**Kick-off: compact six-axis robot arm**

Our dealers lose small machine-tending and assembly jobs because they have no arm of ours to offer. We need a compact six-axis industrial arm for guarded cells. It will not share space with people.

**Work**
- Payload 3 kg, with its centre up to 50 mm past the tool face. Reach 630 mm from the base axis to the wrist centre.
- The three main axes reach at least 380°/s, the wrist axes at least 500°/s. Repeatability ±0.03 mm.
- The arm holds its pose when power fails. If the control fails, no main axis may pass its programmed range by more than 5°, because guards stand close.

**Fitting in**
- It stands upright on our existing cell tables: four M10 on a 258 mm square. With its sockets, but without mating plugs, it stays within 360 × 360 mm at the base.
- Tools mount to ISO 9409-1-63-4-M6.
- It runs from our separate 230 V controller, with 1,200 W for the arm. The controller has six servo outputs, 24 V brake outputs and inputs for absolute encoders.
- Gripper users need at least eight signal wires and three 4 mm air lines on the forearm, and a place at the wrist to plug in a gripper's two sensors. Nothing may hang outside the arm.
- Mass 30 kg, so that two people can lift it onto a table.
- Sealed to IP54 against dust and coolant splash.

**Business**
- 150 arms a year, sold through dealers whose fitters replace wear parts with hand tools.
- Works cost no more than €13,000 an arm, and no more than €60,000 for all tooling.
- We are a machine shop that builds automation equipment in small lots. Two fitters will assemble three arms a week, so long jobs on a half-built arm are a problem.

**Design reasoning**

**1. What the stretched arm asks of each joint**

The worst static case is the arm level and straight. The payload's centre then lies 0.27 + 0.31 + 0.08 + 0.05 = 0.71 m from J2, which makes 3 × 9.81 × 0.71 = 21 N m. The links' own weight adds about 59 N m, from estimated masses. J2 must therefore hold 80 N m, J3 about 33, J5 about 4.5, and J4 about 6 once the wrist is bent square. J1 is upright and only accelerates the arm.

**2. The elbow beside the upper arm, so that the arm folds far back**

- The reach is 50 mm from J1 out to J2, 270 mm to J3, then 306 mm along J4 with a 50 mm offset: 50 + 270 + √(306² + 50²) = 630 mm.
- An elbow housing in line with the upper arm would soon run into it. I put the upper arm on one side of the shoulder and the elbow, with J4, beside the upper arm's end, so J3 folds to −155°.
- The price is twist in the upper arm, which gets crossed ribs.

**3. Strain wave reducers at all six joints**

A planetary gearbox with 3 arcmin of play would let the wrist move 630 × 0.00087 = 0.55 mm, against ±0.03 mm allowed. Hollow strain wave units have almost no play, and their crossed roller bearings carry the next link.

**4. The harness sets some reducer sizes**

All lines run inside, and those that go further out pass the joints J1 to J5 on their axes.

- The lower bundle is 19.9 mm across. A size 25 unit leaves 25 mm inside its acetal sleeve. A size 20 with the same sleeve wall leaves 17 mm, so J1 and J2 are size 25.
- Past the upper arm the bundle is 13.7 mm. At J4 a size 14 would leave 11 mm, so J4 is a size 17, although its torque is low.
- J3 is a size 20. J5 and J6 are size 14.

**5. Motors: housed where there is room, frameless where there isn't**

I count on 70 % of each motor's rated torque.

| Joint | Motor | Continuous | Needed |
|---|---|---|---|
| J2 | frameless, 2.3 N m, 80:1 | 110 N m (gear limits) | 80 |
| J3 | 200 W, belt 28:25, 80:1 | 40 N m | 33 |
| J4 | 100 W, belt 28:20, 50:1 | 15 N m | 6 |
| J5 | 50 W, belt 23:25, 80:1 | 7.8 N m | 4.5 |

- J1 uses a 400 W housed servo. The same servo at J2 would give 1.27 × 80 × 0.7 = 71 N m, which is too little. A frameless motor, 85 mm across, sits inside J2's drum instead.
- A 100:1 gear at J2 would give 6,000 / 100 × 6 = 360°/s, short of 380. At 80:1 it reaches 450°/s.
- J6 is frameless too. A housed 50 W servo behind its reducer would reach at least 67 mm behind the wrist centre; this drive ends at 53 mm.
- Housed servos are cheaper and easy to exchange, so the other four joints use them with 5M belts. J5's motor sits 140 mm back in the forearm, which keeps its weight off the wrist.
- J1's motor hangs in the base, 80 mm from the axis, so it adds nothing to the footprint.

**6. Brakes and hard stops**

Each motor has a spring brake. J2's holds 3 × 80 = 240 N m. J3's motor is to be ordered with a 1.3 N m brake, which holds 1.3 × 80 × 1.12 = 116 N m.

J1, J2, J3 and J5 each have two stop blocks that meet on polyurethane pads 1° to 3° past the range. J1's are steel teeth on wide dowelled feet. Those of J2 and J3 have lobed feet let into milled pockets, so the pocket walls take the push, and the hanging block's screws only keep it from tipping.

**7. Cast links, because of cost and mass**

- Milling the upper arm from solid would need a block of 449 × 138 × 112 mm, nearly 19 kg. Pressure die casting would put most of the tooling money into a die or two.
- Base, shoulder, upper arm, elbow and forearm are therefore sand cast in A356. The enclosed links have 4 mm walls.
- The shoulder is an open upright: a 9.5 mm plate with flanks up to 50 mm deep where it bends most.
- The wrist housing is small enough to mill from 6061.

**8. Covers: two moulds only**

The collar and the upper arm's cover have long sealing rims that would warp if printed, so they are moulded in ABS. Shoulder shells, elbow cover and forearm cover are printed in ABS. The wrist's shells and nose are sintered PA12. This keeps the tooling money for patterns and two moulds.

**9. Keeping splash out**

A V-ring closes J1, lip seals close J2 to J5, and a felt ring wipes J6. Foam lies under the covers and the bottom plate, rubber under the connector panel, forearm lid and outlet plate. Because gaskets and washers insulate these last three, they have their own earth studs. The bottom plate has none, so its earthing is to be tested.

**10. Lines that twist only where they should**

- The harness twists inside the joints and is tied between them. Past J2 and J4, and on both sides of J5, a tie on a finger keeps twist away from plugs.
- Leads and air tubes part at a bulkhead in the upper arm, so the arm comes off J2 as a unit.
- Twelve user wires and four 4 mm tubes end on the forearm. Seven of those wires go on to two sensor sockets and a switch at the wrist.
- With two for the lights, the base needs 14 user pins. A 12-pin socket would be two short, so the user sockets have 17.
- Ten 0.7 mm cores round two of 1 mm make a user lead of 2 + 2 × 0.7 = 3.4 mm. With its tape it stays within 4 mm, so the harness still passes the sleeves.

**Making**

- Castings: mostly 1.5° draft, 3 mm machining stock and 3 mm fillets; seats milled after casting.
- Gear rings, drums and hubs: turned 6061, located by 2 mm spigots and clocked by 4 mm dowels.
- Driven pulleys: turned 7075, teeth milled, hard anodised.
- Connector panel, forearm lid, outlet plate and bottom plate: laser-cut 5052. Gaskets: laser-cut foam and rubber.
- Tool flange: turned stainless 303.
- Bought: reducers, motors, brakes, encoders, belts, bearings, seals, connectors.

**Assembly and service**

1. Fit J1's reducer, motor and belt in the base, then the collar. The connector panel stays loose until the leads are in.
2. Bolt on the shoulder. Build J2 on the bench and bolt it to the shoulder.
3. Build the arm in a jig from upper arm to flange, with J3, J5 and the wrist as bench units. Both fitters can work at once. Its leads are threaded plug first, before each cover closes.
4. Bolt the arm to J2, plug in and tie the leads at its bulkhead, and test earth, brakes and air.
5. Close the upper arm's cover, zero the encoders, run in.

Motors slide in slots to tension their belts, except J1 and J4, where the plate or bracket slides with the motor.

**Check against the brief**

- Payload torque: met at every joint, static. The tilting load on the reducers' output bearings and the cycle performance are to be tested.
- Reach: met, 630 mm.
- Speed: met by gearing, 430, 450 and 500°/s on the main axes and 600°/s or more at the wrist.
- Repeatability: to be tested. There are no encoders on the outputs.
- Holding pose: met at J2 and J3 with the brakes above; J4 and J5 need only 0.1 N m at the motor, but their brakes' torque isn't specified yet and must be written into the order. A broken belt at J3, J4 or J5 would still let the links beyond it drop, as the brake is on the motor. The manual therefore has these three belts renewed every two years, with the encoders' battery, and the links propped before anyone reaches under them or takes a belt off. Whether the belts last that long is to be tested.
- Overrun: missed, and the blow is still to be tested. The stops touch less than 3° past the range, but pads and arm then give further. With the pads crushed, J3's 34° blocks meet 180 − 34 − 140 = 6° past, and a range programmed narrower than the axis's own has no stop at all. A full-speed blow, estimated at 35 kN at J2, brings the aluminium seats to yield; pads and reducer are then renewed and the seats inspected. J4 and J6 have software limits only. J1 to J3 need stops that can be set to the programmed range and hold within 5° even on crushed pads.
- Table and footprint: met, with four 11 mm holes on a 258 mm square and 300 × 325 mm over the sockets.
- Tool face: met by its sizes, four M6 on a 63 mm circle, a 40 mm recess and a 6 mm pin hole.
- Supply: 230 V met, and six motors, six 24 V brakes and six absolute encoders suit the controller's outputs and inputs in number. The housed servos and the frameless drives have different encoders, so whether it reads both must be settled before they are ordered. Motor ratings add up to 1,550 W, so the controller must share out 1,200 W; to be tested.
- User lines: met, with eight signals, 24 V and 0 V, and four air lines on the forearm. The gripper's two sensors have one signal wire each of their own from the base. If they shared too, only three of the eight signals would stay free on the forearm with all at the wrist in use. The switch and the sockets' second signals are extras and share three of the eight. Nothing hangs outside.
- Mass: missed, about 33 kg. The base (8 kg) and the upper arm with its two drives (10 kg) are where to save. Their castings, their drives and J2's ring, drum and hub must lose 3 kg plus what the new stops add, as 4 mm cast walls can't be thinned enough to give it alone; how much each can lose has to be worked out against stiffness and torque.
- IP54: to be tested. The deck under the collar has no drain; unless it stays dry in the splash test, the collar's foot must get one that leads outside.
- Field service: to be tested. J4's belt is the slow one, because the lines must be drawn back through its sleeve. The motors of J2 and J6 are bonded in and go back as units.
- Cost and tooling: not costed. Sand castings, printed covers and housed servos serve it, but parts and hours must be added up against €13,000, and patterns and moulds against €60,000, before release.
- Assembly rate: three arms a week isn't shown. The hours of each bench unit, and of the work left on the half-built arm, have to be planned and then timed on the first arms.

Links can also meet each other inside the axis ranges, so the controller must narrow them.

**An arm that can still overrun or drop**

The model below still has the fixed stops and the full weight. Both must be put right before its release. The brakes stay on the motors alone, so the two years set for the belts must be proven by then too.

design.py (build123d, millimetres) builds the pieces and their assembly, and ends with product, the parts list, where each made piece names the folder of its shop programs. Its other words: bodies: what moves as one, the first standing still; joins: how the copies of a body hold; joints: a tree, each at 0 in the pose drawn; couples: gears, screws, belts and cables; cables: drawn only; order: each copy with the way it comes from, and how far; show: about six seconds of the product at work; stands: false if it is held, hung or bolted down; mounted: what a wall, door or bench holds; yearly: how many are made in a year; spec: the ratings, loads, sizes and flows of such a product; drives: what moves each axis; tools: tool points with their payload; unit: two parts of one bought reducer or screw. Part 1 of 5:

FILE: design.py
"""Compact six-axis robot arm, 3 kg payload, 630 mm reach, folded for transport."""

import math
from dataclasses import dataclass
from functools import cache

from build123d import *


# ---------------------------------------------------------------- axes
J2_OUT, J2_HEIGHT = 50, 365
UPPER_ARM = 270  # J2 to J3
ELBOW_OFFSET = 50  # J3 to J4
FOREARM = 306  # along J4 to the wrist centre
FLANGE_OUT = 80  # wrist centre to the tool face
ARM_SEAM = -143  # J1 to the seam of the upper arm's cover
WRIST_SIDE = 73  # J1 to the plane of J4 and J6
CRANK = 172  # J4 to the seam of the forearm's cover
POSE = {"J1": 3, "J2": 135, "J3": -153, "J4": 0, "J5": -53, "J6": 3}  # from upright and straight
# J2 stands out and leans furthest toward +y, the working side. J3 bends down that way to work, and the other way to fold up.
TRAVEL = {"J1": (-170, 170), "J2": (-95, 135), "J3": (-155, 125), "J4": (-200, 200), "J5": (-125, 125), "J6": (-2700, 2700)}

# ---------------------------------------------------------------- skins
WALL, SHELL = 4, 2.5  # castings, plastic covers
STOCK, DRAFT, CAST_FILLET = 3, 1.5, 3  # on castings
GASKET, GASKET_GAP, GASKET_WIDE = 1.5, 1, 3.5  # foam, free and squeezed
LONG_GASKET, LONG_GASKET_GAP = 3, 2  # under the long covers of upper arm and forearm
RUBBER, RUBBER_GAP = 1, 0.8  # flat gaskets under panel and lids, free and squeezed
SEAL_WASHER = 0.5  # under each screw that passes a gasket by
EYE_THICK, LOCK_WASHER, EYE_REACH, EYE_BARREL = 1, 0.6, 16, 2.4  # an earth terminal: its eye, its washer, its length, the height of its wire
FELT = {"Flange seal": (84, 75.5, 2)}  # wiping ring at J6, squeezed by a sixth
# V-ring VL-220 seals J1: it grips a neck on the shoulder's shells, and its greased lip runs on the collar, bent back 2.5 from its free 10.5
V_RING_NECK, V_RING_WALL, V_RING_BODY, V_RING_FITTED = 221, 6.5, 5.5, 8
DECK, FOOT = 200, 15  # top of the base, and of its flange

# Ovals: z, x0, x1, y0, y1, fullness.
BASE_ROWS = [(z, -a, a, -a, a, 3.3) for z, a in ((-STOCK, 146), (100, 141), (DECK + STOCK, 132))]
FOOT_ROWS = [(z, -a, a, -a, a, 3.3) for z, a in ((-STOCK, 150), (FOOT, 149))]
COLLAR_ROWS = [(z, -a, a, -a, a, n) for z, a, n in ((DECK, 132, 3.3), (211, 131, 3.2), (222, 126, 2.7), (230.5, 118, 2))]
SHOULDER_ROWS = [(233, -117, 117, -117, 117, 2), (248, -113, 130, -117, 120, 2.1), (266, -98, 141, -113, 124, 2.2), (320, -70, 145, -78, 133, 2.5),
                 (352, -45, 152, -56, 136, 2.8), (400, -25, 143, -30, 129, 3), (432, 0, 122, -1, 101, 2.8), (445, 25, 98, 24, 76, 2.5), (448, 40, 80, 41, 59, 2.2)]
ELBOW_ROWS = [(-55, -64, 64, -88, 64, 2.1), (-35, -70, 70, -104, 68, 2.3), (0, -74, 74, -109, 72, 2.3), (28, -72.5, 72.5, -106, 70.5, 2.3), (56, -70, 70, -100, 68, 2.3)]
ELBOW_COVER_ROWS = [(54, -70, 70, -100, 68, 2.3), (61, -66, 66, -95, 64, 2.3), (68, -52, 52, -78, 46, 2.2), (72, -22, 22, -44, 12, 2)]
WRIST_ROWS = [(-72, 0), (-66, 28), (-48, 46), (-20, 58), (10, 65), (32, 68), (46, 64), (55, 55)]  # along J6, radius

# Two circles and their tangents: z, x and radius of one, x and radius of the other.
ARM_ROWS = [(-STOCK, 0, 69, 318, 62), (10, 0, 68.7, 317, 60), (21, 0, 68.4, 302, 50), (31, 0, 68.2, 245, 44), (44, 0, 67.9, 160, 43),
            (57, 0, 67.6, 73, 51), (65, 0, 67.4, 21, 62), (73, 0, 67.2, 5, 65.7), (88, 0, 66.9, 2, 66.3)]
ARM_POD_ROWS = [(-STOCK, UPPER_ARM, 60, 332, 46), (115, UPPER_ARM, 57, 332, 43)]  # barrel of J3 and its motor
ARM_COVER_ROWS = [(-LONG_GASKET_GAP, 0, 69, 318, 62), (-16, 0, 68.8, 317, 57), (-32, 10, 53, 313, 49), (-45, 32, 41, 306, 39), (-54, 85, 31, 285, 28), (-57, 130, 18, 250, 16)]
FOREARM_ROWS = [(-STOCK, 168, 47, FOREARM, 48.7), (10, 168, 46, FOREARM, 48.6), (21, 180, 41, FOREARM, 48.6), (27, 230, 40, FOREARM, 48.5),
                (31, 285, 42, FOREARM, 48.5), (39, 302, 47, FOREARM, 48.5), (56, FOREARM - 0.5, 48.3, FOREARM, 48.5)]
CRANK_ROWS = [(-STOCK, 168, 43, 235, 36), (30, 168, 42, 222, 35), (55, 167, 41, 192, 35), (90, 164, 40, 172, 37), (140, 160, 39, 162, 38), (CRANK + 59, 160, 39, 160.5, 38.8)]
FOREARM_COVER_ROWS = [(-LONG_GASKET_GAP, 168, 47, FOREARM, 48.7), (-9, 168, 46, FOREARM, 47), (-24, 168, 37, 303, 35), (-31, 168, 27, 296, 24),
                      (-33, 170, 21, 288, 19), (-34, 174, 15, 280, 14)]
ARM_COVER_CREASES, FOREARM_COVER_CREASES = (1,), (1, 2)  # a band runs along each seam, and a flat bevel round the forearm's cover


# ---------------------------------------------------------------- holes and seats
PITCH = {3: 0.5, 4: 0.7, 5: 0.8, 6: 1, 8: 1.25}  # ISO 261 coarse
CLEAR = {3: 3.4, 4: 4.5, 5: 5.5, 6: 6.6, 10: 11}  # ISO 273 medium
CAP_HEAD = {3: 5.5, 4: 7, 5: 8.5}  # ISO 4762
COUNTERSINK = 13.44  # ISO 10642 M6
WAYS = {"+X": (1, 0, 0), "-X": (-1, 0, 0), "+Y": (0, 1, 0), "-Y": (0, -1, 0), "+Z": (0, 0, 1), "-Z": (0, 0, -1)}
CENTRE = [(0, 0)]
SPIGOT, SLIP, MILLED_SLIP = 2, 0.04, 0.1  # length of a pilot; its play if turned, and if milled
BOND, RETAINED, FLOATING, TIGHT = 0.05, 0.03, 0.02, 0.02  # a glue gap; that round a bearing; the play of one that slides; a press fit
LEAD_IN = 0.5
DOWEL, DOWEL_LONG = 4, 10  # ISO 8734; one clocks each bolted face from J1's output to the tool flange, and two place the plates of J3 and J5
ZERO_HOLE, ZERO_DEEP = 4, 3  # a two-pin gauge spans each joint's pair of holes with J2 at 90 and the other axes at 0


@dataclass
class Holes:
    """Like holes whose mouths look along way, on one level. Spots are the two other coordinates.
    Kinds: drill, countersink, tap, ream, sink (flat floor), bore (a fitting seat), lead-in (at its far mouth), face (all stock within d, outside island)."""

    kind: str
    d: float
    way: str
    level: float
    spots: list
    depth: float
    through: bool = True
    island: float = 0

    def points(self, below=0):
        k = "XYZ".index(self.way[1])
        return [Vector(*spot[:k], self.level, *spot[k:]) - Vector(WAYS[self.way]) * below for spot in self.spots]

    def places(self, below=0):
        return [Plane(point, z_dir=WAYS[self.way]).location for point in self.points(below)]

    @property
    def core(self):
        return round(self.d - PITCH[self.d], 1)

    @property
    def core_depth(self):
        return self.depth + 2 * PITCH[self.d]


def polar(radius, *angles, at=(0, 0)):
    return [(at[0] + radius * math.cos(math.radians(a)), at[1] + radius * math.sin(math.radians(a))) for a in angles]


def bolt_circle(pcd, count, start=0, at=(0, 0)):
    return polar(pcd / 2, *(start + 360 * k / count for k in range(count)), at=at)


def grid(xs, ys):
    return [(x, y) for x in xs for y in ys]


def four_sides(spots):
    return [turned for x, y in spots for turned in ((x, y), (-y, x), (-x, -y), (y, -x))]


def between_bolts(pcd, count, start=0, at=(0, 0)):
    return polar(pcd / 2, start + 180 / count, at=at)


def dowel_hole(way, level, spots, through=0):
    """For a clocking dowel. through: the thickness that it passes, if it isn't blind."""
    return Holes("ream", DOWEL + RETAINED, way, level, spots, through or DOWEL_LONG / 2 + 0.5, bool(through))


def zero_hole(way, level, spot):
    return {"zero hole": Holes("ream", ZERO_HOLE, way, level, [spot], ZERO_DEEP, False)}


# ---------------------------------------------------------------- drives
@dataclass(frozen=True)
class Gear:
    """A hollow strain wave unit. Its flange seats on z = 0 and its output looks up."""

    size: int
    od: float
    flange: float
    pcd: float
    count: int
    screw: int
    body: float
    depth: float
    out_z: float
    out_d: float
    out_pcd: float
    out_count: int
    out_screw: int
    in_z: float
    in_d: float
    in_pcd: float
    shaft: float
    bore: float
    grams: tuple

    @property
    def hub_d(self):
        return self.od + 24

    @property
    def seal_d(self):
        return self.od + 31

    @property
    def ring_d(self):
        return self.od + 38

    @property
    def sleeve_d(self):
        return self.bore - 1

    @property
    def sleeve_flange(self):
        return self.shaft + 7

    @property
    def out_dowel(self):
        return between_bolts(self.out_pcd, self.out_count)


SIZE_25 = Gear(25, 115, 9, 102, 12, 4, 90, 27.5, 21, 76, 57, 12, 4, -33.5, 42, 35.5, 35, 29, (1428, 420, 200))
SIZE_20 = Gear(20, 95, 8, 84, 12, 3, 74, 25.5, 19, 62, 46, 8, 4, -31.5, 34, 27.5, 26, 21, (978, 276, 90))
SIZE_17 = Gear(17, 84, 7, 74, 12, 3, 64, 28.5, 20, 54, 40, 12, 3, -35.5, 32, 25.5, 24, 19, (700, 205, 100))
SIZE_14 = Gear(14, 74, 7, 64, 8, 3, 54, 26, 19, 45, 34, 8, 3, -32.5, 27, 20.5, 18, 14, (495, 145, 70))
GEAR = {"J1": SIZE_25, "J2": SIZE_25, "J3": SIZE_20, "J4": SIZE_17, "J5": SIZE_14, "J6": SIZE_14}
RATIO = {"J1": 80, "J2": 80, "J3": 80, "J4": 50, "J5": 80, "J6": 50}
FLOOR, INPUT_FLANGE, RING_PLATE, END_WALL = 7, 4, 12, 6  # under the screws of outputs, inputs, gear rings and links


@dataclass(frozen=True)
class Servo:
    """A housed AC servo. Its flange lies on z = 0 and its shaft looks up."""

    watts: int
    torque: float
    square: float
    pilot: float
    pcd: float
    shaft: float
    length: float
    screw: int
    flange: float
    grams: tuple


SERVO = {"J1": Servo(400, 1.27, 60, 50, 70, 14, 116, 5, 6, (900, 300, 400, 100)), "J3": Servo(200, 0.64, 60, 50, 70, 14, 96, 5, 6, (580, 190, 400, 100)),
         "J4": Servo(100, 0.32, 40, 30, 46, 8, 90, 4, 5, (310, 90, 180, 50)), "J5": Servo(50, 0.16, 40, 30, 46, 8, 80, 4, 5, (230, 60, 180, 50))}
SERVO_BRAKE, SERVO_ENCODER, SERVO_SHAFT = 26, 18, 26  # lengths
MOTOR_PLATE, SLOT_FLOOR, TENSION = 6, 2.5, 3  # the motor slides this far to tighten its belt
BELT_PITCH, BELT_WIDE, BELT_OUT = 5, 9, 13.5  # HTD 5M; from the motor's flange to the belt's middle
PITCH_LINE, GROOVE_DEEP, GROOVE_WIDE, TIP_RADIUS, TEETH_WIDE = 0.57, 2.16, 3.2, 0.5, 11
SET_SCREW, SET_SCREW_AT, PULLEY_HUB = 6, 23.2, 8  # its length; its place on a motor's shaft; the wall that it sits in
KEY, KEY_END = {14: (5, 20, 3, 2.3), 8: (3, 16, 1.8, 1.4)}, 25.5  # DIN 6885 A, in the sizes that the servos come with: side, length, depth in shaft and in hub
SQUARE_NUT = {4: (7, 3.2), 5: (8, 4)}  # DIN 557: across flats, height


@dataclass(frozen=True)
class Belt:
    """Teeth of the driven pulley, the motor's pulley and the belt; its place in the reducer's frame; the way the motor's shaft looks."""

    driven: int
    driver: int
    teeth: int
    z: float
    toward: float
    looks: int

    @property
    def radii(self):
        return [n * BELT_PITCH / math.tau for n in (self.driven, self.driver)]

    @property
    def centres(self):
        r1, r2 = self.radii
        free = self.teeth * BELT_PITCH - math.pi * (r1 + r2)
        return (free + math.sqrt(free**2 - 8 * (r1 - r2) ** 2)) / 4


J2_SEAT, J3_SEAT, J4_SEAT, J5_SEAT, J6_SEAT = 154, 124, 95, 81, 45  # each reducer's seat, in its link
BELT = {"J1": Belt(36, 36, 68, -47.5, 0, 1), "J3": Belt(28, 25, 52, -J3_SEAT - BELT_OUT, 0, -1),
        "J4": Belt(28, 20, 45, -47.5, 90, 1), "J5": Belt(23, 25, 80, -J5_SEAT - BELT_OUT, 180, -1)}
BEARING = {"J2": (50, 65), "J3": (40, 52), "J5": (35, 47), "J6": (8, 22)}  # 6810, 6808, 6807, 608
END_ROOM = 0.5  # the reducer alone locates a rotor shaft: J2's shoulder and the floor of J6's seat stand off their bearings
BEARING_WIDE, BALL_ROW = 7, (3, 1)  # width of the balls, and how far they reach into the outer ring


@dataclass(frozen=True)
class Inline:
    """A frameless motor with its brake and encoder, in the reducer's frame."""

    od: float
    gap_d: float
    bore: float
    stack: float
    winding: float
    stack_z: float
    bearing_z: float
    wall_z: float
    brake_d: float
    brake_pcd: float
    brake_long: float
    tail_d: float
    disc_d: float
    flats: float  # across the tail, where the brake disc floats
    outlet: tuple  # the signal socket: x, y, mouth from the encoder's back, diameter


INLINE = {"J2": Inline(85, 63, 51, 23, 5.5, -63, -79, -81, 96, 88, 24, 49, 74, 47, (36, 12, -5, 9)),
          "J6": Inline(50, 35, 26, 8, 4, -44.5, -62, -64, 46, 40, 24, 6, 32, 5, (25.2, -2.3, 10, 7))}
AIR_GAP, ENCODER_LONG, ENCODER_RING, ENCODER_GAP = 0.6, 10, 5, 1
LEAD_HOLE, LEAD_RADIUS, LEAD_GROOVE = 5, 38.5, (7, 4.5, 12)  # J2's phases leave through its housing's back, and in a groove under the brake

# ---------------------------------------------------------------- rings, drums and hubs of J2, J3 and J5
# A joint's two like stop blocks meet about 2 degrees past the range. They bear a blow at full speed and load,
# which the arm's own spring limits to about 21, 35 and 17 kN at J1, J2 and J3; pads and reducer are then renewed.
# At J1 and J5 the blocks stand on dowels. At J2 and J3 each is a solid tooth on a lobed foot, which is let into its seat like a key.
STOP_ANGLE = {"J1": 6, "J2": 60, "J3": 34, "J5": 48}
STOP_AT = {"J1": 180, "J2": 15, "J3": 30, "J5": 0}  # the standing block
STOP_FOOT = {"J2": (6, 78), "J3": (5, 50)}  # thickness, angle
STOP_LOBES = {"J2": (5, 51, (-30, 0, 30)), "J3": (4, 42.5, (-15, 15))}  # the screw in each (class 10.9), its radius, their angles
STOP_NOTCH, STOP_CORNER, STOP_PLAY, STOP_SUNK = 9, 3.5, 0.03, 0.1  # the notches pass the reducer's screws
STOP_REBATE = (2.5, 0.5)  # the foot stands back from the tooth's outside, to leave the hub a stout wall; the tooth clears the seat there
STOP_DOWELS = {"J1": (-6.5, 6.5), "J5": (0,)}
STOP_SCREWS = {"J1": 17, "J5": 16}
STOP_DOWEL, STOP_DOWEL_LONG, STOP_DEEP = 5, 16, 6  # ISO 8734; how far dowel and screws enter the seat
STOP_PAD, STOP_PAD_HIGH = 3, 11
J1_STOP, J1_STOP_FOOT, J1_STOP_SPREAD, J1_STOP_BOLTS = (62, 92, 13), 5, 48, 75  # at J1 a steel tooth stands on a wide foot
J1_DOWEL, J1_DOWEL_LONG = 8, 14
SKIRT, SEAL_WIDE = 10, 4
HUB_TOP = {"J2": 46, "J3": 36, "J5": 55}
HUB_NECK = {"J2": SIZE_25.hub_d, "J3": SIZE_20.hub_d, "J5": 86}
HUB_BAND = (141, 19, 39)  # the raised band on J2's hub: diameter, from, to
HUB_POCKET = {"J2": 111, "J3": 93, "J5": 66}
HUB_SCREW = {"J2": 5, "J3": 4, "J5": 4}
HUB_SPOTS = {"J2": bolt_circle(125, 8, 22.5), "J3": bolt_circle(106, 8, 22.5), "J5": polar(38, 68, 112, 248, 292)}
HUB_DOWEL = {joint: polar(math.hypot(*spots[0]), 0) for joint, spots in HUB_SPOTS.items()}
BARREL_END = {"J2": 85, "J3": J3_SEAT - RING_PLATE, "J5": 53}  # where each link's barrel ends
BARREL_BORE = {"J2": 106, "J3": 79, "J5": 64}
BARREL_BOLTS = {"J2": (115, 12, 15), "J3": (97, 8, 37.5), "J5": (76, 6, 30)}
DRUM = {"J2": (134, 127, 10, 14), "J5": (97, 89, 6, 9)}  # outside, inside, lip, taper
DRUM_SCREW = {"J2": 4, "J5": 3}
DRUM_BOLTS = {"J2": (142, 20, 9), "J5": (104, 12, 15)}
DRUM_SPOTS = {joint: bolt_circle(*bolts) for joint, bolts in DRUM_BOLTS.items()}
SLEEVE_END = {"J1": -56, "J2": -117, "J3": -138, "J4": -55, "J5": -93}
SLEEVE_WALL = {"J1": 1.5, "J2": 1.5, "J3": 1, "J4": 1, "J5": 1}
SLEEVE_FLANGE, SLEEVE_TIGHT = 1.5, 0.06  # a sleeve's flange lies trapped on its reducer's output
J1_FLOOR = 14  # under the screws of J1's output
# Past J2 and J4 and on both sides of J5 the harness is tied to a finger, so that no twist reaches a plug, a union or a winding
BUNDLE = {"lower": 19.9, "upper": 13.7, "motor": 6.4}  # the harness before and after the upper arm's bulkhead; one motor's two leads
GRIP = {"J2": (BUNDLE["lower"], 7.5), "J4": (BUNDLE["upper"], 5), "J5": (7.5, 5)}  # diameters of harness and finger
FINGER_LONG, FINGER_HOOK, SADDLE = 5.2, 1.5, 3
LASH_BAND, LASH_WIDE, LASH_HEAD, LASH_AT = 1.1, 3.6, (4.5, 4, 6), 3.2


def saddle_screws(joint):
    return polar(GEAR[joint].out_pcd / 2 - 6.5, 90, 270)


def output_floor(joint):
    return J1_FLOOR if joint == "J1" else FLOOR


def stop_size(joint):
    """A stop block's inner radius, outer radius and height, with its foot."""
    g = GEAR[joint]
    room = g.out_z - SPIGOT
    return J1_STOP if joint == "J1" else (g.od / 2 + 0.5, g.od / 2 + 8, STOP_FOOT[joint][0] + room - 1 if joint in STOP_FOOT else room - 5)


def stop_turn(joint, way):
    """Where a block lies: the one that stands beside the reducer (+Z), or the one that hangs from its output (-Z)."""
    return STOP_AT[joint] + (way == "-Z") * (180 + sum(TRAVEL[joint]) / 2 * (-1 if joint == "J2" else 1))


def stop_spots(joint, turn=0):
    """A block's dowels, and its two screws."""
    radius = J1_STOP_BOLTS if joint == "J1" else sum(stop_size(joint)[:2]) / 2
    return polar(radius, *(turn + a for a in STOP_DOWELS[joint])), polar(radius, turn - STOP_SCREWS[joint], turn + STOP_SCREWS[joint])


def lobe_threads(joint, turn=0):
    (screw, radius, angles), thick = STOP_LOBES[joint], STOP_FOOT[joint][0]
    return Holes("tap", screw, "-Z", 0, polar(radius, *(turn + a for a in angles)), thick)


def stop_seat(joint, way, level, through=0):
    if joint in STOP_FOOT:  # the reducer's flange covers the standing block's lobes; screws through the hub hold those of the hanging one
        lobes = lobe_threads(joint, stop_turn(joint, way))
        return {"stop screws": Holes("drill", CLEAR[lobes.d], "+Z", level + SPIGOT + FLOOR, lobes.spots, SPIGOT + FLOOR)} if way == "-Z" else {}
    (dowels, screws), deep = stop_spots(joint, stop_turn(joint, way)), through or (13 if joint == "J1" else STOP_DEEP + 1.2)
    dowel, screw = (J1_DOWEL, 6) if joint == "J1" else (STOP_DOWEL, 4)
    return {"stop dowels": Holes("ream", dowel + RETAINED, way, level, dowels, deep, bool(through)), "stop screws": Holes("tap", screw, way, level, screws, deep, bool(through))}


def stop_block_holes(joint):
    if joint in STOP_FOOT:
        return {"screws": lobe_threads(joint)}
    (dowels, screws), high = stop_spots(joint), stop_size(joint)[2]
    if joint == "J1":
        return {"dowels": Holes("ream", J1_DOWEL + RETAINED, "+Z", J1_STOP_FOOT, dowels, J1_STOP_FOOT), "screws": Holes("countersink", CLEAR[6], "+Z", J1_STOP_FOOT, screws, J1_STOP_FOOT)}
    return {"dowels": Holes("ream", STOP_DOWEL + RETAINED, "+Z", high, dowels, high), "screws": Holes("drill", 4.3, "+Z", high, screws, high)}


def pad_high(joint):
    return J1_STOP[2] - J1_STOP_FOOT - 0.5 if joint == "J1" else STOP_PAD_HIGH


def sleeve_seat(joint, way, level, spots, deep):
    """In a casting on a reducer's output: the recess for the sleeve's flange, and its bore."""
    g = GEAR[joint]
    return {"sleeve recess": Holes("sink", g.sleeve_flange + 0.5, way, level, spots, SLEEVE_FLANGE),
            "sleeve": Holes("bore", g.sleeve_d - SLEEVE_TIGHT, way, level + SLEEVE_FLANGE, spots, deep)}


def stepped(z, *steps):
    """A turned contour (diameter, z) that starts at z and runs through steps (diameter, the z where it ends)."""
    points = []
    for d, end in steps:
        points += [(d, z), (d, end)]
        z = end
    return points


def ring_contours(joint):
    g, back = GEAR[joint], -RING_PLATE
    rim = [(g.ring_d, 3), (g.seal_d + 2.5, SKIRT)]
    mouth = [(g.body, 0), (g.seal_d - 3, SKIRT - SEAL_WIDE), (g.seal_d, SKIRT)]
    if joint == "J3":
        return stepped(back - SPIGOT, (BARREL_BORE[joint] - MILLED_SLIP, back)) + [(114, back), (g.ring_d, -4)] + rim, stepped(back - SPIGOT, *mouth)
    spigot = (DRUM[joint][1] - 2 * SLIP, back)  # the drum is thin-walled
    if joint == "J5":
        return stepped(back - SPIGOT, spigot) + [(g.ring_d, back)] + rim, stepped(back - SPIGOT, *mouth)
    m, seat = INLINE[joint], BEARING[joint][1]  # the ring of J2 is its motor's housing too
    inside = stepped(m.wall_z, (seat - 4, m.bearing_z), (seat + RETAINED, m.bearing_z + 8), (m.od - 2.5, m.stack_z), (m.od + BOND, -g.depth - 2), *mouth)
    return stepped(m.wall_z, (97, back - SPIGOT), spigot) + [(g.ring_d, back)] + rim, inside


def ring_bolts(joint):
    return DRUM_BOLTS.get(joint, BARREL_BOLTS[joint])


def ring_holes(joint):
    g, bolts, covered = GEAR[joint], bolt_circle(*ring_bolts(joint)), joint == "J3"  # J3's first link screw ends under the stop's foot
    return {"reducer screws": Holes("tap", g.screw, "+Z", 0, bolt_circle(g.pcd, g.count), 9 if g.screw == 3 else 8.5, False),
            **stop_seat(joint, "+Z", 0),
            "link screws": Holes("tap", DRUM_SCREW.get(joint, 4), "-Z", -RING_PLATE, bolts[covered:], 7, False),
            **({"link screw under the stop": Holes("tap", 4, "-Z", -RING_PLATE, bolts[:1], 7)} if covered else {}),
            "link dowel": dowel_hole("-Z", -RING_PLATE, between_bolts(*ring_bolts(joint))),
            **(zero_hole("+X", g.ring_d / 2, (0, -1)) if joint == "J2" else zero_hole("-Y", -g.ring_d / 2, (0, -1)))}


def drum_foot(joint):
    return BARREL_END[joint] - {"J2": J2_SEAT, "J5": J5_SEAT}[joint]


def drum_contours(joint):
    g, (d, bore, lip, taper), foot, top = GEAR[joint], DRUM[joint], drum_foot(joint), -RING_PLATE
    outside = stepped(foot - SPIGOT, (BARREL_BORE[joint] - MILLED_SLIP, foot), (d, top - lip - taper)) + stepped(top - lip, (g.ring_d, top))
    return outside, stepped(foot - SPIGOT, (BARREL_BORE[joint] - 6, foot + 8), (bore, top))


def drum_holes(joint):
    screw, (_, _, lip, taper) = DRUM_SCREW[joint], DRUM[joint]
    return {"link screws": Holes("tap", 4, "-Z", drum_foot(joint), bolt_circle(*BARREL_BOLTS[joint]), 8),
            "link dowel": dowel_hole("-Z", drum_foot(joint), between_bolts(*BARREL_BOLTS[joint]), 8),
            "ring dowel": dowel_hole("+Z", -RING_PLATE, between_bolts(*DRUM_BOLTS[joint])),
            "recesses": Holes("sink", CAP_HEAD[screw] + 0.6, "-Z", -RING_PLATE - lip - taper, DRUM_SPOTS[joint], taper),
            "ring screws": Holes("drill", CLEAR[screw], "+Z", -RING_PLATE, DRUM_SPOTS[joint], lip)}


def hub_contours(joint):
    g, top = GEAR[joint], HUB_TOP[joint]
    band, start, end = HUB_BAND
    outside = {"J2": [(g.hub_d, start), (band, end)], "J3": [], "J5": [(g.hub_d, g.out_z + 10)]}[joint] + [(HUB_NECK[joint], top)]
    return stepped(4, *outside), stepped(4, (g.hub_d - 7, g.out_z - SPIGOT), (g.out_d + SLIP, g.out_z), (g.sleeve_flange + 0.5, g.out_z + SLEEVE_FLANGE),
                                         (g.sleeve_d - SLEEVE_TIGHT, g.out_z + FLOOR), (HUB_POCKET[joint], top))


def hub_holes(joint):
    g, screw = GEAR[joint], HUB_SCREW[joint]
    return {"output screws": Holes("drill", CLEAR[g.out_screw], "+Z", g.out_z + FLOOR, bolt_circle(g.out_pcd, g.out_count), FLOOR),
            "output dowel": dowel_hole("+Z", g.out_z + FLOOR, g.out_dowel, FLOOR),
            "link screws": Holes("tap", screw, "+Z", HUB_TOP[joint], HUB_SPOTS[joint], 3 * screw - 3, False),
            "link dowel": dowel_hole("+Z", HUB_TOP[joint], HUB_DOWEL[joint]),
            **stop_seat(joint, "-Z", g.out_z - SPIGOT),
            **({"saddle screws": Holes("tap", 3, "+Z", g.out_z + FLOOR, saddle_screws(joint), FLOOR - SLEEVE_FLANGE)} if joint == "J5" else {}),
            **zero_hole("-Y", -max(hub_contours(joint)[0])[0] / 2, (0, g.out_z + 6))}


def tip_diameter(teeth):
    return round(teeth * BELT_PITCH / math.pi - 2 * PITCH_LINE, 2)


def gap_flank(teeth):
    """One side of the tooth gap on +x: where the tip's radius leaves the outside diameter, and where it meets the round root."""
    tip = tip_diameter(teeth) / 2
    root, hub, apart = Vector(tip - GROOVE_DEEP + GROOVE_WIDE / 2, 0), tip - TIP_RADIUS, GROOVE_WIDE / 2 + TIP_RADIUS
    x = (hub**2 - apart**2 + root.X**2) / (2 * root.X)
    centre = Vector(x, math.sqrt(hub**2 - x**2))
    return [(p.X, p.Y) for p in (centre * tip / hub, centre + (root - centre) * TIP_RADIUS / apart)]


def pulley_contours(joint):
    g, belt = GEAR[joint], BELT[joint]
    low, top = belt.z - TEETH_WIDE / 2, g.in_z + SPIGOT
    head = [(tip_diameter(belt.driven), low + TEETH_WIDE + 1)]
    neck = [(g.in_d + 6, top)]
    if joint in BEARING:  # a collar behind the teeth is the bearing's shoulder
        seat, shoulder = BEARING[joint][0], pulley_shoulder(joint)
        head = [(tip_diameter(belt.driven), shoulder)] if joint == "J3" else [(tip_diameter(belt.driven), low + TEETH_WIDE), (seat + 3.5, shoulder)]
        neck = [(seat + TIGHT / 2, shoulder + BEARING_WIDE + 0.5), (seat - 1, top)]
    return stepped(low, *head, *neck), stepped(low, (g.in_d + 0.5, g.in_z - INPUT_FLANGE), (g.bore, g.in_z), (g.in_d + SLIP, top))


def pulley_shoulder(joint):
    return BELT[joint].z + TEETH_WIDE / 2 + 1.5


def rotor_shaft_contours(joint):
    g, m, seat = GEAR[joint], INLINE[joint], BEARING[joint][0]
    end, top, shoulder = m.wall_z - m.brake_long - ENCODER_LONG + 1, g.in_z + SPIGOT, m.stack_z + m.stack + 2
    behind = [(m.tail_d - RETAINED, m.bearing_z - 1), (seat + TIGHT / 4, m.bearing_z + BEARING_WIDE + (END_ROOM if joint == "J2" else 0))]
    if joint == "J2":
        return (stepped(end, *behind, (m.bore - BOND, shoulder), (m.bore + 3, top)),
                stepped(end, (g.in_d + 1, g.in_z - INPUT_FLANGE), (g.bore, g.in_z), (g.in_d + SLIP, top)))
    return stepped(end, *behind, (11, g.in_z - input_grip(joint)), (m.bore - BOND, shoulder), (g.in_d + 4, top)), stepped(end, (0, g.in_z), (g.in_d + SLIP, top))


def sleeve_contours(joint):
    g, end = GEAR[joint], SLEEVE_END[joint]
    top, bore = g.out_z + output_floor(joint), g.sleeve_d - 2 * SLEEVE_WALL[joint]
    outside = stepped(end, (g.sleeve_d, g.out_z), (g.sleeve_flange, g.out_z + SLEEVE_FLANGE), (g.sleeve_d, top - 0.3)) + [(g.sleeve_d - 0.6, top)]
    return outside, stepped(end, (bore, top - 0.4)) + [(bore + 0.8, top)]


def input_grip(joint):
    return 16 if joint == "J6" else INPUT_FLANGE


def input_holes(joint):
    g = GEAR[joint]
    return {"input screws": Holes("drill", CLEAR[3], "+Z", g.in_z, bolt_circle(g.in_pcd, 6), input_grip(joint))}


# ---------------------------------------------------------------- base
FOOT_BOLTS, LUG_RADIUS = 129, 14  # M10 on a square of 258
LUG_REACH, LUG_ROOT, LUG_BLEND = 42, 38, 12
DECK_THICK, DECK_BOSS = 6, 10
DECK_RING, DECK_RIB, DECK_BLEND = (120, 108), 18, 10  # the deck's ribs run into a ring: its diameters, their depth, the blend
PANEL_FACE, PANEL_MID, PANEL, PANEL_WINDOW = 149, 68, (134, 86, 3), (108, 64)
PANEL_SCREWS = grid((-58, 0, 58), (-37.5, 37.5))
PANEL_PORTS = {"Power socket": [(-35, -13)], "Signal socket": [(0, -13)], "User socket": [(35, -15)], "Air union": grid((-45, -30, -15, 0), (20,))}
# Gaskets and sealing washers insulate the three plates, so each has a clinched M5 earth stud on a land left bare
STUD_AT, STUD, STUD_LONG, STUD_NUT = {"Connector panel": (-20, 7), "Forearm lid": (-18, -8), "Outlet plate": (-8, -19)}, 5, 12, (8, 4.7)
BATTERY_BOARD, BATTERY_AT, BATTERY_SCREWS = (46, 34), (29, 12), [(-19, 12.5), (19, 12.5)]
BATTERY_PLUGS, HOLDER_HOLES = [(3, 11), (11, 11)], grid((-8.5, 8.5), (-6,))
BOTTOM_PLATE_Z, BOTTOM_SCREWS = 5, grid((-110, 110), (-110, 110))
REBATE, REBATE_WIDE = 145, 4.6  # seat of the bottom plate's gasket
J1_PILLAR, J1_PILLARS = 45, grid((52, 104), (-44, 44))
EARTH_POINT, BASE_TIE = (-40, 80), (-75, -38)
FOOT_EARTH, EARTH_PAD = (84, 10), -140  # the user's earth screw in the flange's front: x and z; y of its spot face
J1_ZERO, GAUGE_SEAT = (32, -85, -38), 261  # x of J1's zero holes, y in the deck and in the shoulder; the height of the shoulder's
DECK_POSTS = J1_PILLARS + [EARTH_POINT, BASE_TIE]
COLLAR_BORE, COLLAR_SCREWS = 216, grid((-97, 97), (-97, 97))
COLLAR_TOP, COLLAR_DAM = COLLAR_ROWS[-1][0], 1.5  # a dam stands round the bore, behind the V-ring's lip
V_RING_BACK = COLLAR_TOP + V_RING_FITTED
LED_BOARD, LED_OUT, LED_SCREWS, LED_SPACER, PCB = (84, 16), 112, [(-36, 0), (36, 0)], 3, 1.6
LED_COUNT, LED_PITCH, LED_PLUG, LED_LEAD, LED_WIRE = 5, 12, (22, -3.5), (22, 97), 1.3
LIGHT_PLUG, LIGHT_PLUG_AT = (16, 10, 6), (33, 7)  # on the panel's back, where the LED boards' wires part
WINDOW, WINDOW_Z = (116, 5), DECK + 3
BASE_HOLES = {
    "foot": Holes("face", 440, "-Z", -STOCK, CENTRE, STOCK),
    "deck": Holes("face", 440, "+Z", DECK + 2 * STOCK, CENTRE, 2 * STOCK),
    "panel face": Holes("face", 220, "+Y", PANEL_FACE + 6, [(0, 60)], 6),
    "reducer seat": Holes("bore", SIZE_25.body, "+Z", DECK, CENTRE, DECK_BOSS),
    "reducer screws": Holes("tap", 4, "+Z", DECK, bolt_circle(SIZE_25.pcd, SIZE_25.count, 15), DECK_BOSS),
    **stop_seat("J1", "+Z", DECK, DECK_BOSS),
    **zero_hole("+Z", DECK, J1_ZERO[:2]),
    "pillar seats": Holes("sink", 16, "-Z", DECK - DECK_BOSS - 2, DECK_POSTS, 2),
    "pillars": Holes("tap", 5, "+Z", DECK, DECK_POSTS, DECK_BOSS),
    "collar screws": Holes("drill", CLEAR[3], "+Z", DECK, COLLAR_SCREWS, DECK_THICK),
    "board screws": Holes("tap", 3, "+Z", DECK, four_sides([(x, LED_OUT + y) for x, y in LED_SCREWS]), DECK_THICK),
    "board leads": Holes("drill", 8, "+Z", DECK, four_sides([LED_LEAD]), DECK_THICK),
    "bolt seats": Holes("sink", 19, "+Z", FOOT + 1, grid((-FOOT_BOLTS, FOOT_BOLTS), (-FOOT_BOLTS, FOOT_BOLTS)), 3),
    "bolts": Holes("drill", CLEAR[10], "-Z", 0, grid((-FOOT_BOLTS, FOOT_BOLTS), (-FOOT_BOLTS, FOOT_BOLTS)), FOOT - 2),
    "dowels": Holes("ream", 6, "-Z", 0, [(-109, 131), (109, 131)], 8, False),
    "earth seat": Holes("sink", 11, "-Y", EARTH_PAD - 5, [FOOT_EARTH], 5),
    "earth screw": Holes("tap", 5, "-Y", EARTH_PAD, [FOOT_EARTH], 9),
    "plate seats": Holes("sink", 19, "-Z", 0, BOTTOM_SCREWS, BOTTOM_PLATE_Z),
    "plate screws": Holes("tap", 4, "-Z", BOTTOM_PLATE_Z, BOTTOM_SCREWS, 9, False),
    "panel screws": Holes("tap", 4, "+Y", PANEL_FACE, [(x, PANEL_MID + z) for x, z in PANEL_SCREWS], 9),
}

# ---------------------------------------------------------------- shoulder, about J1
SHOULDER_FOOT = DECK + SIZE_25.out_z - SPIGOT
SHOULDER_FACE = ARM_SEAM + J2_SEAT + HUB_TOP["J2"]
SHOULDER_PARTING, SHOULDER_PLATE, SHOULDER_RIM, SHOULDER_HEAD = SHOULDER_FACE + 1, 9, 26, 75
SHOULDER_WALL, SHOULDER_WELL, SHOULDER_SILL = 8, 68, 266  # the upright's flanks, the well for J1's screws, the top of its solid root
SHOULDER_FLANK = [(244, SHOULDER_RIM), (285, 50), (305, 50), (400, SHOULDER_RIM - 6)]  # z, depth: they run out on the root above the shells' neck
SHOULDER_BLOCK = [(SHOULDER_PARTING, 52, SHOULDER_SILL), (0, 50, 258.5), (-30, 36, 254), (-44, 14, 251)]  # on J1's output: x, half width, top
J2_AT = (J2_OUT, J2_HEIGHT)
SHELL_FACE, SHELL_STEP, SHELL_SLOPE, SHELL_GAP = 52, 272, 8, GASKET_GAP / 2  # the shells' inner face, and the sloping top of the turntable
SHELL_UPPER, SHELL_LOWER, SHELL_PILLAR = (94, 370), (2, 250), 55  # x and z of the two screws in each shell
EAR_FACES, RIB_FACE, SHELL_SEAM, SHELL_BLEND = (-21.5, 121.5), 48.5, 49.7, 6
TIE_BAND, TIE_WIDE, TIE_HEAD, TIE_HOLE, TIE_EYE, TIE_PILLAR = 1.3, 4.8, (10.6, 5.6, 8), 5.3, 1.9, 20
TIE_REACH = {half: d / 2 + TIE_HEAD[1] + TIE_HOLE for half, d in BUNDLE.items()}
TIE_HIGH = {half: (d + TIE_BAND + TIE_HEAD[2]) / 2 for half, d in BUNDLE.items()}
SHOULDER_BACK, SHOULDER_ROOT, SHOULDER_EARTH = SHOULDER_FACE + SHOULDER_PLATE, SHOULDER_PARTING + SHOULDER_RIM, (-2, 304)
LOOM_RISE, LOOM_OUT = 248, SHOULDER_BACK + TIE_PILLAR + TIE_HIGH["lower"]  # where the harness crosses the foot, and where it climbs
LOOM_LEAN = math.atan2(J2_OUT, J2_HEIGHT - LOOM_RISE)
SHOULDER_TIE = (72 * math.sin(LOOM_LEAN) + TIE_REACH["lower"] * math.cos(LOOM_LEAN), LOOM_RISE + 72 * math.cos(LOOM_LEAN) - TIE_REACH["lower"] * math.sin(LOOM_LEAN))
J2_HUB_BOLTS = [(J2_OUT - y, J2_HEIGHT + x) for x, y in HUB_SPOTS["J2"]]
SHOULDER_HOLES = {
    "foot": Holes("face", 240, "-Z", SHOULDER_FOOT - 5, CENTRE, 5),
    "output pilot": Holes("bore", SIZE_25.out_d + SLIP, "-Z", SHOULDER_FOOT, CENTRE, SPIGOT, False),
    **sleeve_seat("J1", "-Z", SHOULDER_FOOT + SPIGOT, CENTRE, J1_FLOOR),
    "output screws": Holes("drill", CLEAR[4], "-Z", SHOULDER_FOOT + SPIGOT, bolt_circle(SIZE_25.out_pcd, SIZE_25.out_count), J1_FLOOR),
    "output dowel": dowel_hole("-Z", SHOULDER_FOOT + SPIGOT, SIZE_25.out_dowel),
    "output screw well": Holes("sink", SHOULDER_WELL, "+Z", SHOULDER_FOOT + SPIGOT + J1_FLOOR + 29, CENTRE, 29),
    **stop_seat("J1", "-Z", SHOULDER_FOOT),
    "gauge seat": Holes("sink", 14, "+Z", GAUGE_SEAT + 3, [J1_ZERO[::2]], 3),
    **zero_hole("+Z", GAUGE_SEAT, J1_ZERO[::2]),
    "spigot": Holes("face", 144, "-X", SHOULDER_FACE - SPIGOT - 2, [J2_AT], 2),
    "hub seat": Holes("face", 144, "-X", SHOULDER_FACE - SPIGOT, [J2_AT], SPIGOT, island=HUB_POCKET["J2"] - MILLED_SLIP),
    "harness way": Holes("sink", 56, "-X", SHOULDER_FACE - SPIGOT, [J2_AT], SHOULDER_PLATE + 4),
    "harness window": Holes("sink", 24, "+X", SHOULDER_ROOT, [(0, LOOM_RISE)], SHOULDER_ROOT + 4 - SHOULDER_WELL / 2),
    "hub dowel": dowel_hole("-X", SHOULDER_FACE, [(J2_OUT - y, J2_HEIGHT + x) for x, y in HUB_DOWEL["J2"]]),
    "hub screws": Holes("drill", CLEAR[5], "-X", SHOULDER_FACE, J2_HUB_BOLTS, SHOULDER_PLATE + 1.5),
    "hub screw seats": Holes("sink", 9.5, "+X", SHOULDER_BACK + 6, J2_HUB_BOLTS + [SHOULDER_TIE], 6),
    "earth seat": Holes("sink", 32, "+X", SHOULDER_BACK + 3, [(SHOULDER_EARTH[0], SHOULDER_EARTH[1] - 6)], 3),
    "tie and earth screws": Holes("tap", 5, "+X", SHOULDER_BACK, [SHOULDER_TIE, SHOULDER_EARTH], SHOULDER_PLATE + SPIGOT),
    **{f"{side} {what} {name}": hole for side, way, sign, ear in (("front", "-Y", -1, EAR_FACES[0]), ("rear", "+Y", 1, EAR_FACES[1]))
       for what, spot, face in (("ear", SHELL_UPPER, ear), ("rib", SHELL_LOWER, sign * RIB_FACE))
       for name, hole in (("seat", Holes("sink", 14, way, face + 8 * sign, [spot], 8)), ("screw", Holes("tap", 4, way, face, [spot], 8, what == "ear")))},
}

# ---------------------------------------------------------------- upper arm: x from J2 to J3, z from the cover's seam
ARM_COVER_POSTS = polar(61.5, 120, 240) + grid((75,), (-60, 60)) + grid((170,), (-58, 58))
ARM_COVER_ON_PLATE = grid((245,), (-44, 44)) + grid((343,), (-37, 37))
ARM_PLATE_POSTS = grid((199,), (-42, 42)) + grid((328,), (-48, 48))
PLATE_DOWELS = {"J3": grid((336, 207), (-46,)), "J5": grid((253, 191), (-38,))}  # in the plate, a hole takes the first and a slot the second
ARM_RIB, ARM_RIB_EDGE = 4, 8  # two ribs cross between the cover's posts, against twist; leads pass under their edge
ARM_EARTH = (90, -41)
BULKHEAD_X, BULKHEAD, BULKHEAD_POSTS = 116, (78, 49, 3), grid((146,), (-28, 28))  # where the harness parts: width, height, wall
BULKHEAD_PORTS = {"Power coupler": grid((30, 15, 0, -15, -30), (-12,)), "Signal coupler": grid((26, 13, 0, -13, -26), (-27,)), "Air union": grid((22.5, 7.5, -7.5, -22.5), (-41,))}
BULKHEAD_TONGUE = (44, 14, 5)  # it reaches toward J2 with a finger for the harness: x of its end, width, thickness
J3_PLATE = [(191, -52), (333, -54), (367, -28), (367, 28), (333, 54), (191, 52)]
J3_TIES = {"upper": (199, TIE_REACH["upper"]), "motor": (244, -20)}
ARM_LOOM = -MOTOR_PLATE - TIE_HIGH["upper"]
TONGUE_FINGER = Plane((BULKHEAD_TONGUE[0], 0, ARM_LOOM), (0, 0, 1), (-1, 0, 0)).location
GUIDE_SCREWS = {"J3": grid((UPPER_ARM,), (-35, 35)), "J5": grid((252, 270), (0,))}  # a guide carries each long sleeve's free end
GUIDE_DECK, GUIDE_THICK, GUIDE_JOURNAL, GUIDE_PLAY, GUIDE_SEAT = -20.2, 2.5, 6, 0.4, 6
COVER_SEAT, COVER_WELL = 4, 8.4  # under and round a cover screw's head


def barrel_holes(joint, x):
    """The end wall of a link's barrel, where a drum or gear ring bolts on."""
    end, spots = BARREL_END[joint], bolt_circle(*BARREL_BOLTS[joint], at=(x, 0))
    return {f"{joint} pilot": Holes("bore", BARREL_BORE[joint], "+Z", end, [(x, 0)], END_WALL + 1.6),
            f"{joint} screws": Holes("drill", CLEAR[4], "+Z", end, spots, END_WALL + 1.6),
            f"{joint} dowel": dowel_hole("+Z", end, between_bolts(*BARREL_BOLTS[joint], at=(x, 0)), END_WALL + 3),
            f"{joint} screw seats": Holes("sink", 8.5, "-Z", end - END_WALL - 4, spots, 4)}


ARM_HOLES = {
    "rim": Holes("face", 480, "-Z", -STOCK, [(155, 0)], STOCK),
    "J2 face": Holes("face", 150, "+Z", BARREL_END["J2"] + STOCK, CENTRE, STOCK),
    "J3 face": Holes("face", 180, "+Z", BARREL_END["J3"] + STOCK, [(290, 0)], STOCK),
    **barrel_holes("J2", 0), **barrel_holes("J3", UPPER_ARM),
    "posts": Holes("tap", 4, "-Z", 0, ARM_COVER_POSTS + ARM_PLATE_POSTS + BULKHEAD_POSTS, 8.5, False),
    "earth post": Holes("tap", 5, "-Z", 0, [ARM_EARTH], 10, False),
    "plate dowels": dowel_hole("-Z", 0, PLATE_DOWELS["J3"]),
}

# ---------------------------------------------------------------- elbow: x along J4, z along J3
ELBOW_SEAT = J3_SEAT + HUB_TOP["J3"] - (WRIST_SIDE - ARM_SEAM)
ELBOW_FLOOR, ELBOW_RIM, J4_BARREL, J4_WALL = ELBOW_SEAT + 9, 53, 100, 9
J4_AT = (-ELBOW_OFFSET, 0)
J4_MOTOR = (J4_SEAT + BELT["J4"].z - BELT_OUT, BELT["J4"].centres - ELBOW_OFFSET)
BRACKET, BRACKET_FOOT, BRACKET_WIDE, BRACKET_TOP = 4, 22, 68, 24  # sheet, length of the foot, width, height over the shaft
BRACKET_SCREWS = grid((-15,), (-26, 26))
ELBOW_COVER_SCREWS, ELBOW_SCALLOPS = [(0, 61), (0, -93), (-59, -45), (59, -45)], (90, -90, -165, -15)
ELBOW_LOOM = 228  # the way that the harness takes from J3 across the floor
ELBOW_TIE = polar(TIE_REACH["upper"], ELBOW_LOOM - 90, at=polar(30, ELBOW_LOOM)[0])
ELBOW_EARTH = (-8, -38)
ELBOW_HOLES = {
    "rim": Holes("face", 240, "+Z", ELBOW_RIM + STOCK, CENTRE, STOCK),
    "floor": Holes("sink", 109, "+Z", ELBOW_FLOOR + 2, CENTRE, 2),
    "hub screw seats": Holes("sink", 9, "+Z", ELBOW_FLOOR + 2, HUB_SPOTS["J3"], 2),
    "cover screws": Holes("tap", 4, "+Z", ELBOW_RIM, ELBOW_COVER_SCREWS, 7.5, False),
    "spigot": Holes("face", 130, "-Z", ELBOW_SEAT - SPIGOT - 2, CENTRE, 2),
    "hub seat": Holes("face", 130, "-Z", ELBOW_SEAT - SPIGOT, CENTRE, SPIGOT, island=HUB_POCKET["J3"] - MILLED_SLIP),
    "harness way": Holes("sink", 40, "-Z", ELBOW_SEAT - SPIGOT, [(-4, -3)], 13),
    "hub screws": Holes("drill", CLEAR[4], "-Z", ELBOW_SEAT, HUB_SPOTS["J3"], 9),
    "bracket screws": Holes("tap", 4, "-Z", ELBOW_SEAT - SPIGOT, [(J4_MOTOR[0] + x, J4_MOTOR[1] + y) for x, y in BRACKET_SCREWS], 11),
    "tie and earth screws": Holes("tap", 5, "-Z", ELBOW_SEAT - SPIGOT, ELBOW_TIE + [ELBOW_EARTH], 11),
    "hub dowel": dowel_hole("-Z", ELBOW_SEAT, HUB_DOWEL["J3"]),
    **zero_hole("+Z", J4_BARREL / 2, (J4_SEAT - 5, -ELBOW_OFFSET)),
    "J4 face": Holes("face", 110, "+X", J4_SEAT + 5, [J4_AT], 5),
    "reducer seat": Holes("bore", SIZE_17.body, "+X", J4_SEAT, [J4_AT], J4_WALL),
    "reducer screws": Holes("tap", 3, "+X", J4_SEAT, bolt_circle(SIZE_17.pcd, SIZE_17.count, at=J4_AT), J4_WALL),
}

# ---------------------------------------------------------------- forearm: x along J4, z from the cover's seam
J4_OUTPUT, J4_IN_CRANK = J4_SEAT + SIZE_17.out_z, (0, CRANK)
LID_FACE, OUTLET_FACE, OUTLET_AT = 206, CRANK + 56, (160, 0)
LID_D, LID_THICK, LID_OPENING, LID_BOLTS = 76, 2, 56, (66, 4, 45)
OUTLET_PORTS = {"User socket": CENTRE, "Air union": polar(19.5, 0, 60, 120, 180)}
FOREARM_POSTS = grid((200, 262), (-38, 38))
FOREARM_COVER_SCREWS = grid((154,), (-30, 30)) + grid((231,), (-34, 34)) + grid((323,), (-26, 26))
J5_PLATE = [(140, -25), (151, -37), (193, -42.5), (318, -42.5), (338, -18), (338, 18), (318, 42.5), (193, 42.5), (151, 37), (140, 25)]
J5_PLATE_WAY, FOREARM_EARTH, LIDS_EARTH = (234, 0, 16), (208, -6), (196, 2)
TROUGH_WIDE, TROUGH_HIGH, OVER_J5 = 22, 6, -26.6  # J5's guide shields the wrist's leads from the belt

TROUGH_FINGER = Plane((261 - LASH_AT, 0, OVER_J5), (0, 0, 1), (1, 0, 0)).location
LID_PILLAR, LID_PILLARS, LID_BULKHEAD = 40, grid((-7,), (-20, 20)), (52, 12, 3)  # on the lid: diameter, axis to its flat edge, thickness
LID_PORTS = {"Power coupler": grid((16,), (-7.5, 7.5)), "Signal coupler": grid((2,), (-13, 0, 13))}
J4_SEAL = SIZE_17.od + 8  # its lip runs on the reducer's flange
FOREARM_HOLES = {
    "rim": Holes("face", 260, "-Z", -STOCK - 2, [(238, 0)], STOCK + 2),
    "posts": Holes("tap", 4, "-Z", 0, FOREARM_POSTS, 7.5, False),
    "plate dowels": dowel_hole("-Z", 0, PLATE_DOWELS["J5"]),
    "J5 face": Holes("face", 110, "+Z", BARREL_END["J5"] + STOCK + 2, [(FOREARM, 0)], STOCK + 2),
    **barrel_holes("J5", FOREARM),
    "outlet face": Holes("face", 90, "+Z", OUTLET_FACE + STOCK + 2, [OUTLET_AT], STOCK + 2),
    "outlet screws": Holes("tap", 3, "+Z", OUTLET_FACE, bolt_circle(*LID_BOLTS, at=OUTLET_AT), 6),
    **zero_hole("+Z", CRANK + J4_BARREL / 2, (J4_OUTPUT, 0)),
    "lid face": Holes("face", 110, "+X", LID_FACE + 4, [J4_IN_CRANK], 4),
    "lid screws": Holes("tap", 3, "+X", LID_FACE, bolt_circle(*LID_BOLTS, at=J4_IN_CRANK), 6),
    "output screw seat": Holes("sink", 50, "+X", J4_OUTPUT + FLOOR + 3, [J4_IN_CRANK], 3),
    "J4 face": Holes("face", 110, "-X", J4_SEAT - 4, [J4_IN_CRANK], 5),
    "skirt": Holes("sink", J4_SEAL - 3, "-X", J4_SEAT + 1, [J4_IN_CRANK], SIZE_17.out_z - SPIGOT - 1),
    "seal seat": Holes("bore", J4_SEAL, "-X", J4_SEAT + 1, [J4_IN_CRANK], SEAL_WIDE, False),
    "output pilot": Holes("bore", SIZE_17.out_d + SLIP, "-X", J4_OUTPUT - SPIGOT, [J4_IN_CRANK], SPIGOT, False),
    **sleeve_seat("J4", "-X", J4_OUTPUT, [J4_IN_CRANK], FLOOR + 1),
    "saddle screws": Holes("tap", 3, "-X", J4_OUTPUT, [(y, CRANK - x) for x, y in saddle_screws("J4")], FLOOR + 2),
    "output dowel": dowel_hole("-X", J4_OUTPUT, [(y, CRANK - x) for x, y in SIZE_17.out_dowel], FLOOR + 2),
    "output screws": Holes("drill", CLEAR[3], "-X", J4_OUTPUT, bolt_circle(SIZE_17.out_pcd, SIZE_17.out_count, at=J4_IN_CRANK), FLOOR + 2),
}

# The motor plates lie on z = 0 against their motors, with the belt on the side that the shaft looks to.
J1_PLATE = [(44, -52), (116, -52), (116, 52), (44, 52)]
PLATE_OUTLINE = {"J1": J1_PLATE, "J3": J3_PLATE, "J5": J5_PLATE}
PLATE_CORNER = 8
MOTOR_X = {"J1": BELT["J1"].centres, "J3": UPPER_ARM + BELT["J3"].centres, "J5": FOREARM - BELT["J5"].centres}


def plate_seats(joint, x):
    """The pulley's bearing is held along its axis by the reducer. Its outer ring floats in the plate, which slides off it with the motor."""
    bore, (dowel_x, dowel_y) = BEARING[joint][1] + FLOATING, PLATE_DOWELS[joint][0]
    return {"bearing seat": Holes("bore", bore, "+Z", MOTOR_PLATE, [(x, 0)], MOTOR_PLATE), "bearing lead-in": Holes("lead-in", bore, "-Z", 0, [(x, 0)], LEAD_IN),
            "dowel": dowel_hole("+Z", MOTOR_PLATE, [(dowel_x, -dowel_y)], MOTOR_PLATE)}


PLATE_HOLES = {
    "J1": {"motor pilot": Holes("bore", SERVO["J1"].pilot + SLIP, "+Z", MOTOR_PLATE, [(MOTOR_X["J1"], 0)], MOTOR_PLATE),
           "motor screws": Holes("tap", 5, "+Z", MOTOR_PLATE, bolt_circle(SERVO["J1"].pcd, 4, 45, (MOTOR_X["J1"], 0)), MOTOR_PLATE)},
    "J3": {"posts": Holes("drill", CLEAR[4], "+Z", MOTOR_PLATE, ARM_PLATE_POSTS, MOTOR_PLATE),
           "cover screws": Holes("tap", 4, "+Z", MOTOR_PLATE, ARM_COVER_ON_PLATE + GUIDE_SCREWS["J3"], MOTOR_PLATE),
           "tie screws": Holes("tap", 5, "+Z", MOTOR_PLATE, [(x, -y) for x, y in J3_TIES.values()], MOTOR_PLATE),
           "window": Holes("sink", 36, "+Z", MOTOR_PLATE, [(217, 0)], MOTOR_PLATE + 0.5),
           **plate_seats("J3", UPPER_ARM)},
    "J5": {"posts": Holes("drill", CLEAR[4], "+Z", MOTOR_PLATE, FOREARM_POSTS, MOTOR_PLATE),
           "cover screws": Holes("tap", 4, "+Z", MOTOR_PLATE, FOREARM_COVER_SCREWS + GUIDE_SCREWS["J5"], MOTOR_PLATE),
           "earth screws": Holes("tap", 5, "+Z", MOTOR_PLATE, [(x, -y) for x, y in (FOREARM_EARTH, LIDS_EARTH)], MOTOR_PLATE),
           "window": Holes("sink", J5_PLATE_WAY[2], "+Z", MOTOR_PLATE, [J5_PLATE_WAY[:2]], MOTOR_PLATE + 0.5),
           **plate_seats("J5", FOREARM)},
}

# ---------------------------------------------------------------- wrist: z along J6 from the wrist centre, x toward J5's hub
WRIST_PAD = CRANK - J5_SEAT - HUB_TOP["J5"]
WRIST_BACK, WRIST_HALF, WRIST_TUBE, WRIST_FLANGE, PAD_THICK = J6_SEAT + INLINE["J6"].wall_z, 41, 30, 10, 8
J5_HUB_BOLTS = [(y, x) for x, y in HUB_SPOTS["J5"]]
NOSE_SCREWS = grid((-30, 22), (-35.5, 35.5))
WRIST_SHELL_SCREWS = [(-8, 40), (31, 0)]
LINE_GROOVE = (22, 5, 4.5, 8)  # for the wrist's signal line: y, width, depth, where it starts
NECK_RADIUS, NOSE_RADIUS = 52.5, 51
NECK_TAPE_X = 72  # clear of the hub's zero hole
NOSE_BLOCK, NOSE_EDGE = (78, 76, 57, 75), 3  # reach, width, back, front; the radius of its edges
NOSE_FLOOR, NOSE_PORTS_Z, NOSE_SOCKETS, NOSE_SWITCH = NOSE_BLOCK[2] + SHELL, 66, (2, 19), -21
WRIST_EARTH, SPLICE_X, SPLICE = (-18, 16), 44, (8, 8, 6)
J6_LEAD_Z, J6_LEAD_HOLE, J6_LEAD_WALL = -3, 6, 5  # the winding's short leads leave by a grommet, and their plug is crimped on outside
WRIST_EAR, WRIST_BULKHEAD, WRIST_PORTS = -7, (17, 19, 3), {"Power coupler": [(0, 10.5)]}  # where they meet the harness: x; width, height, wall
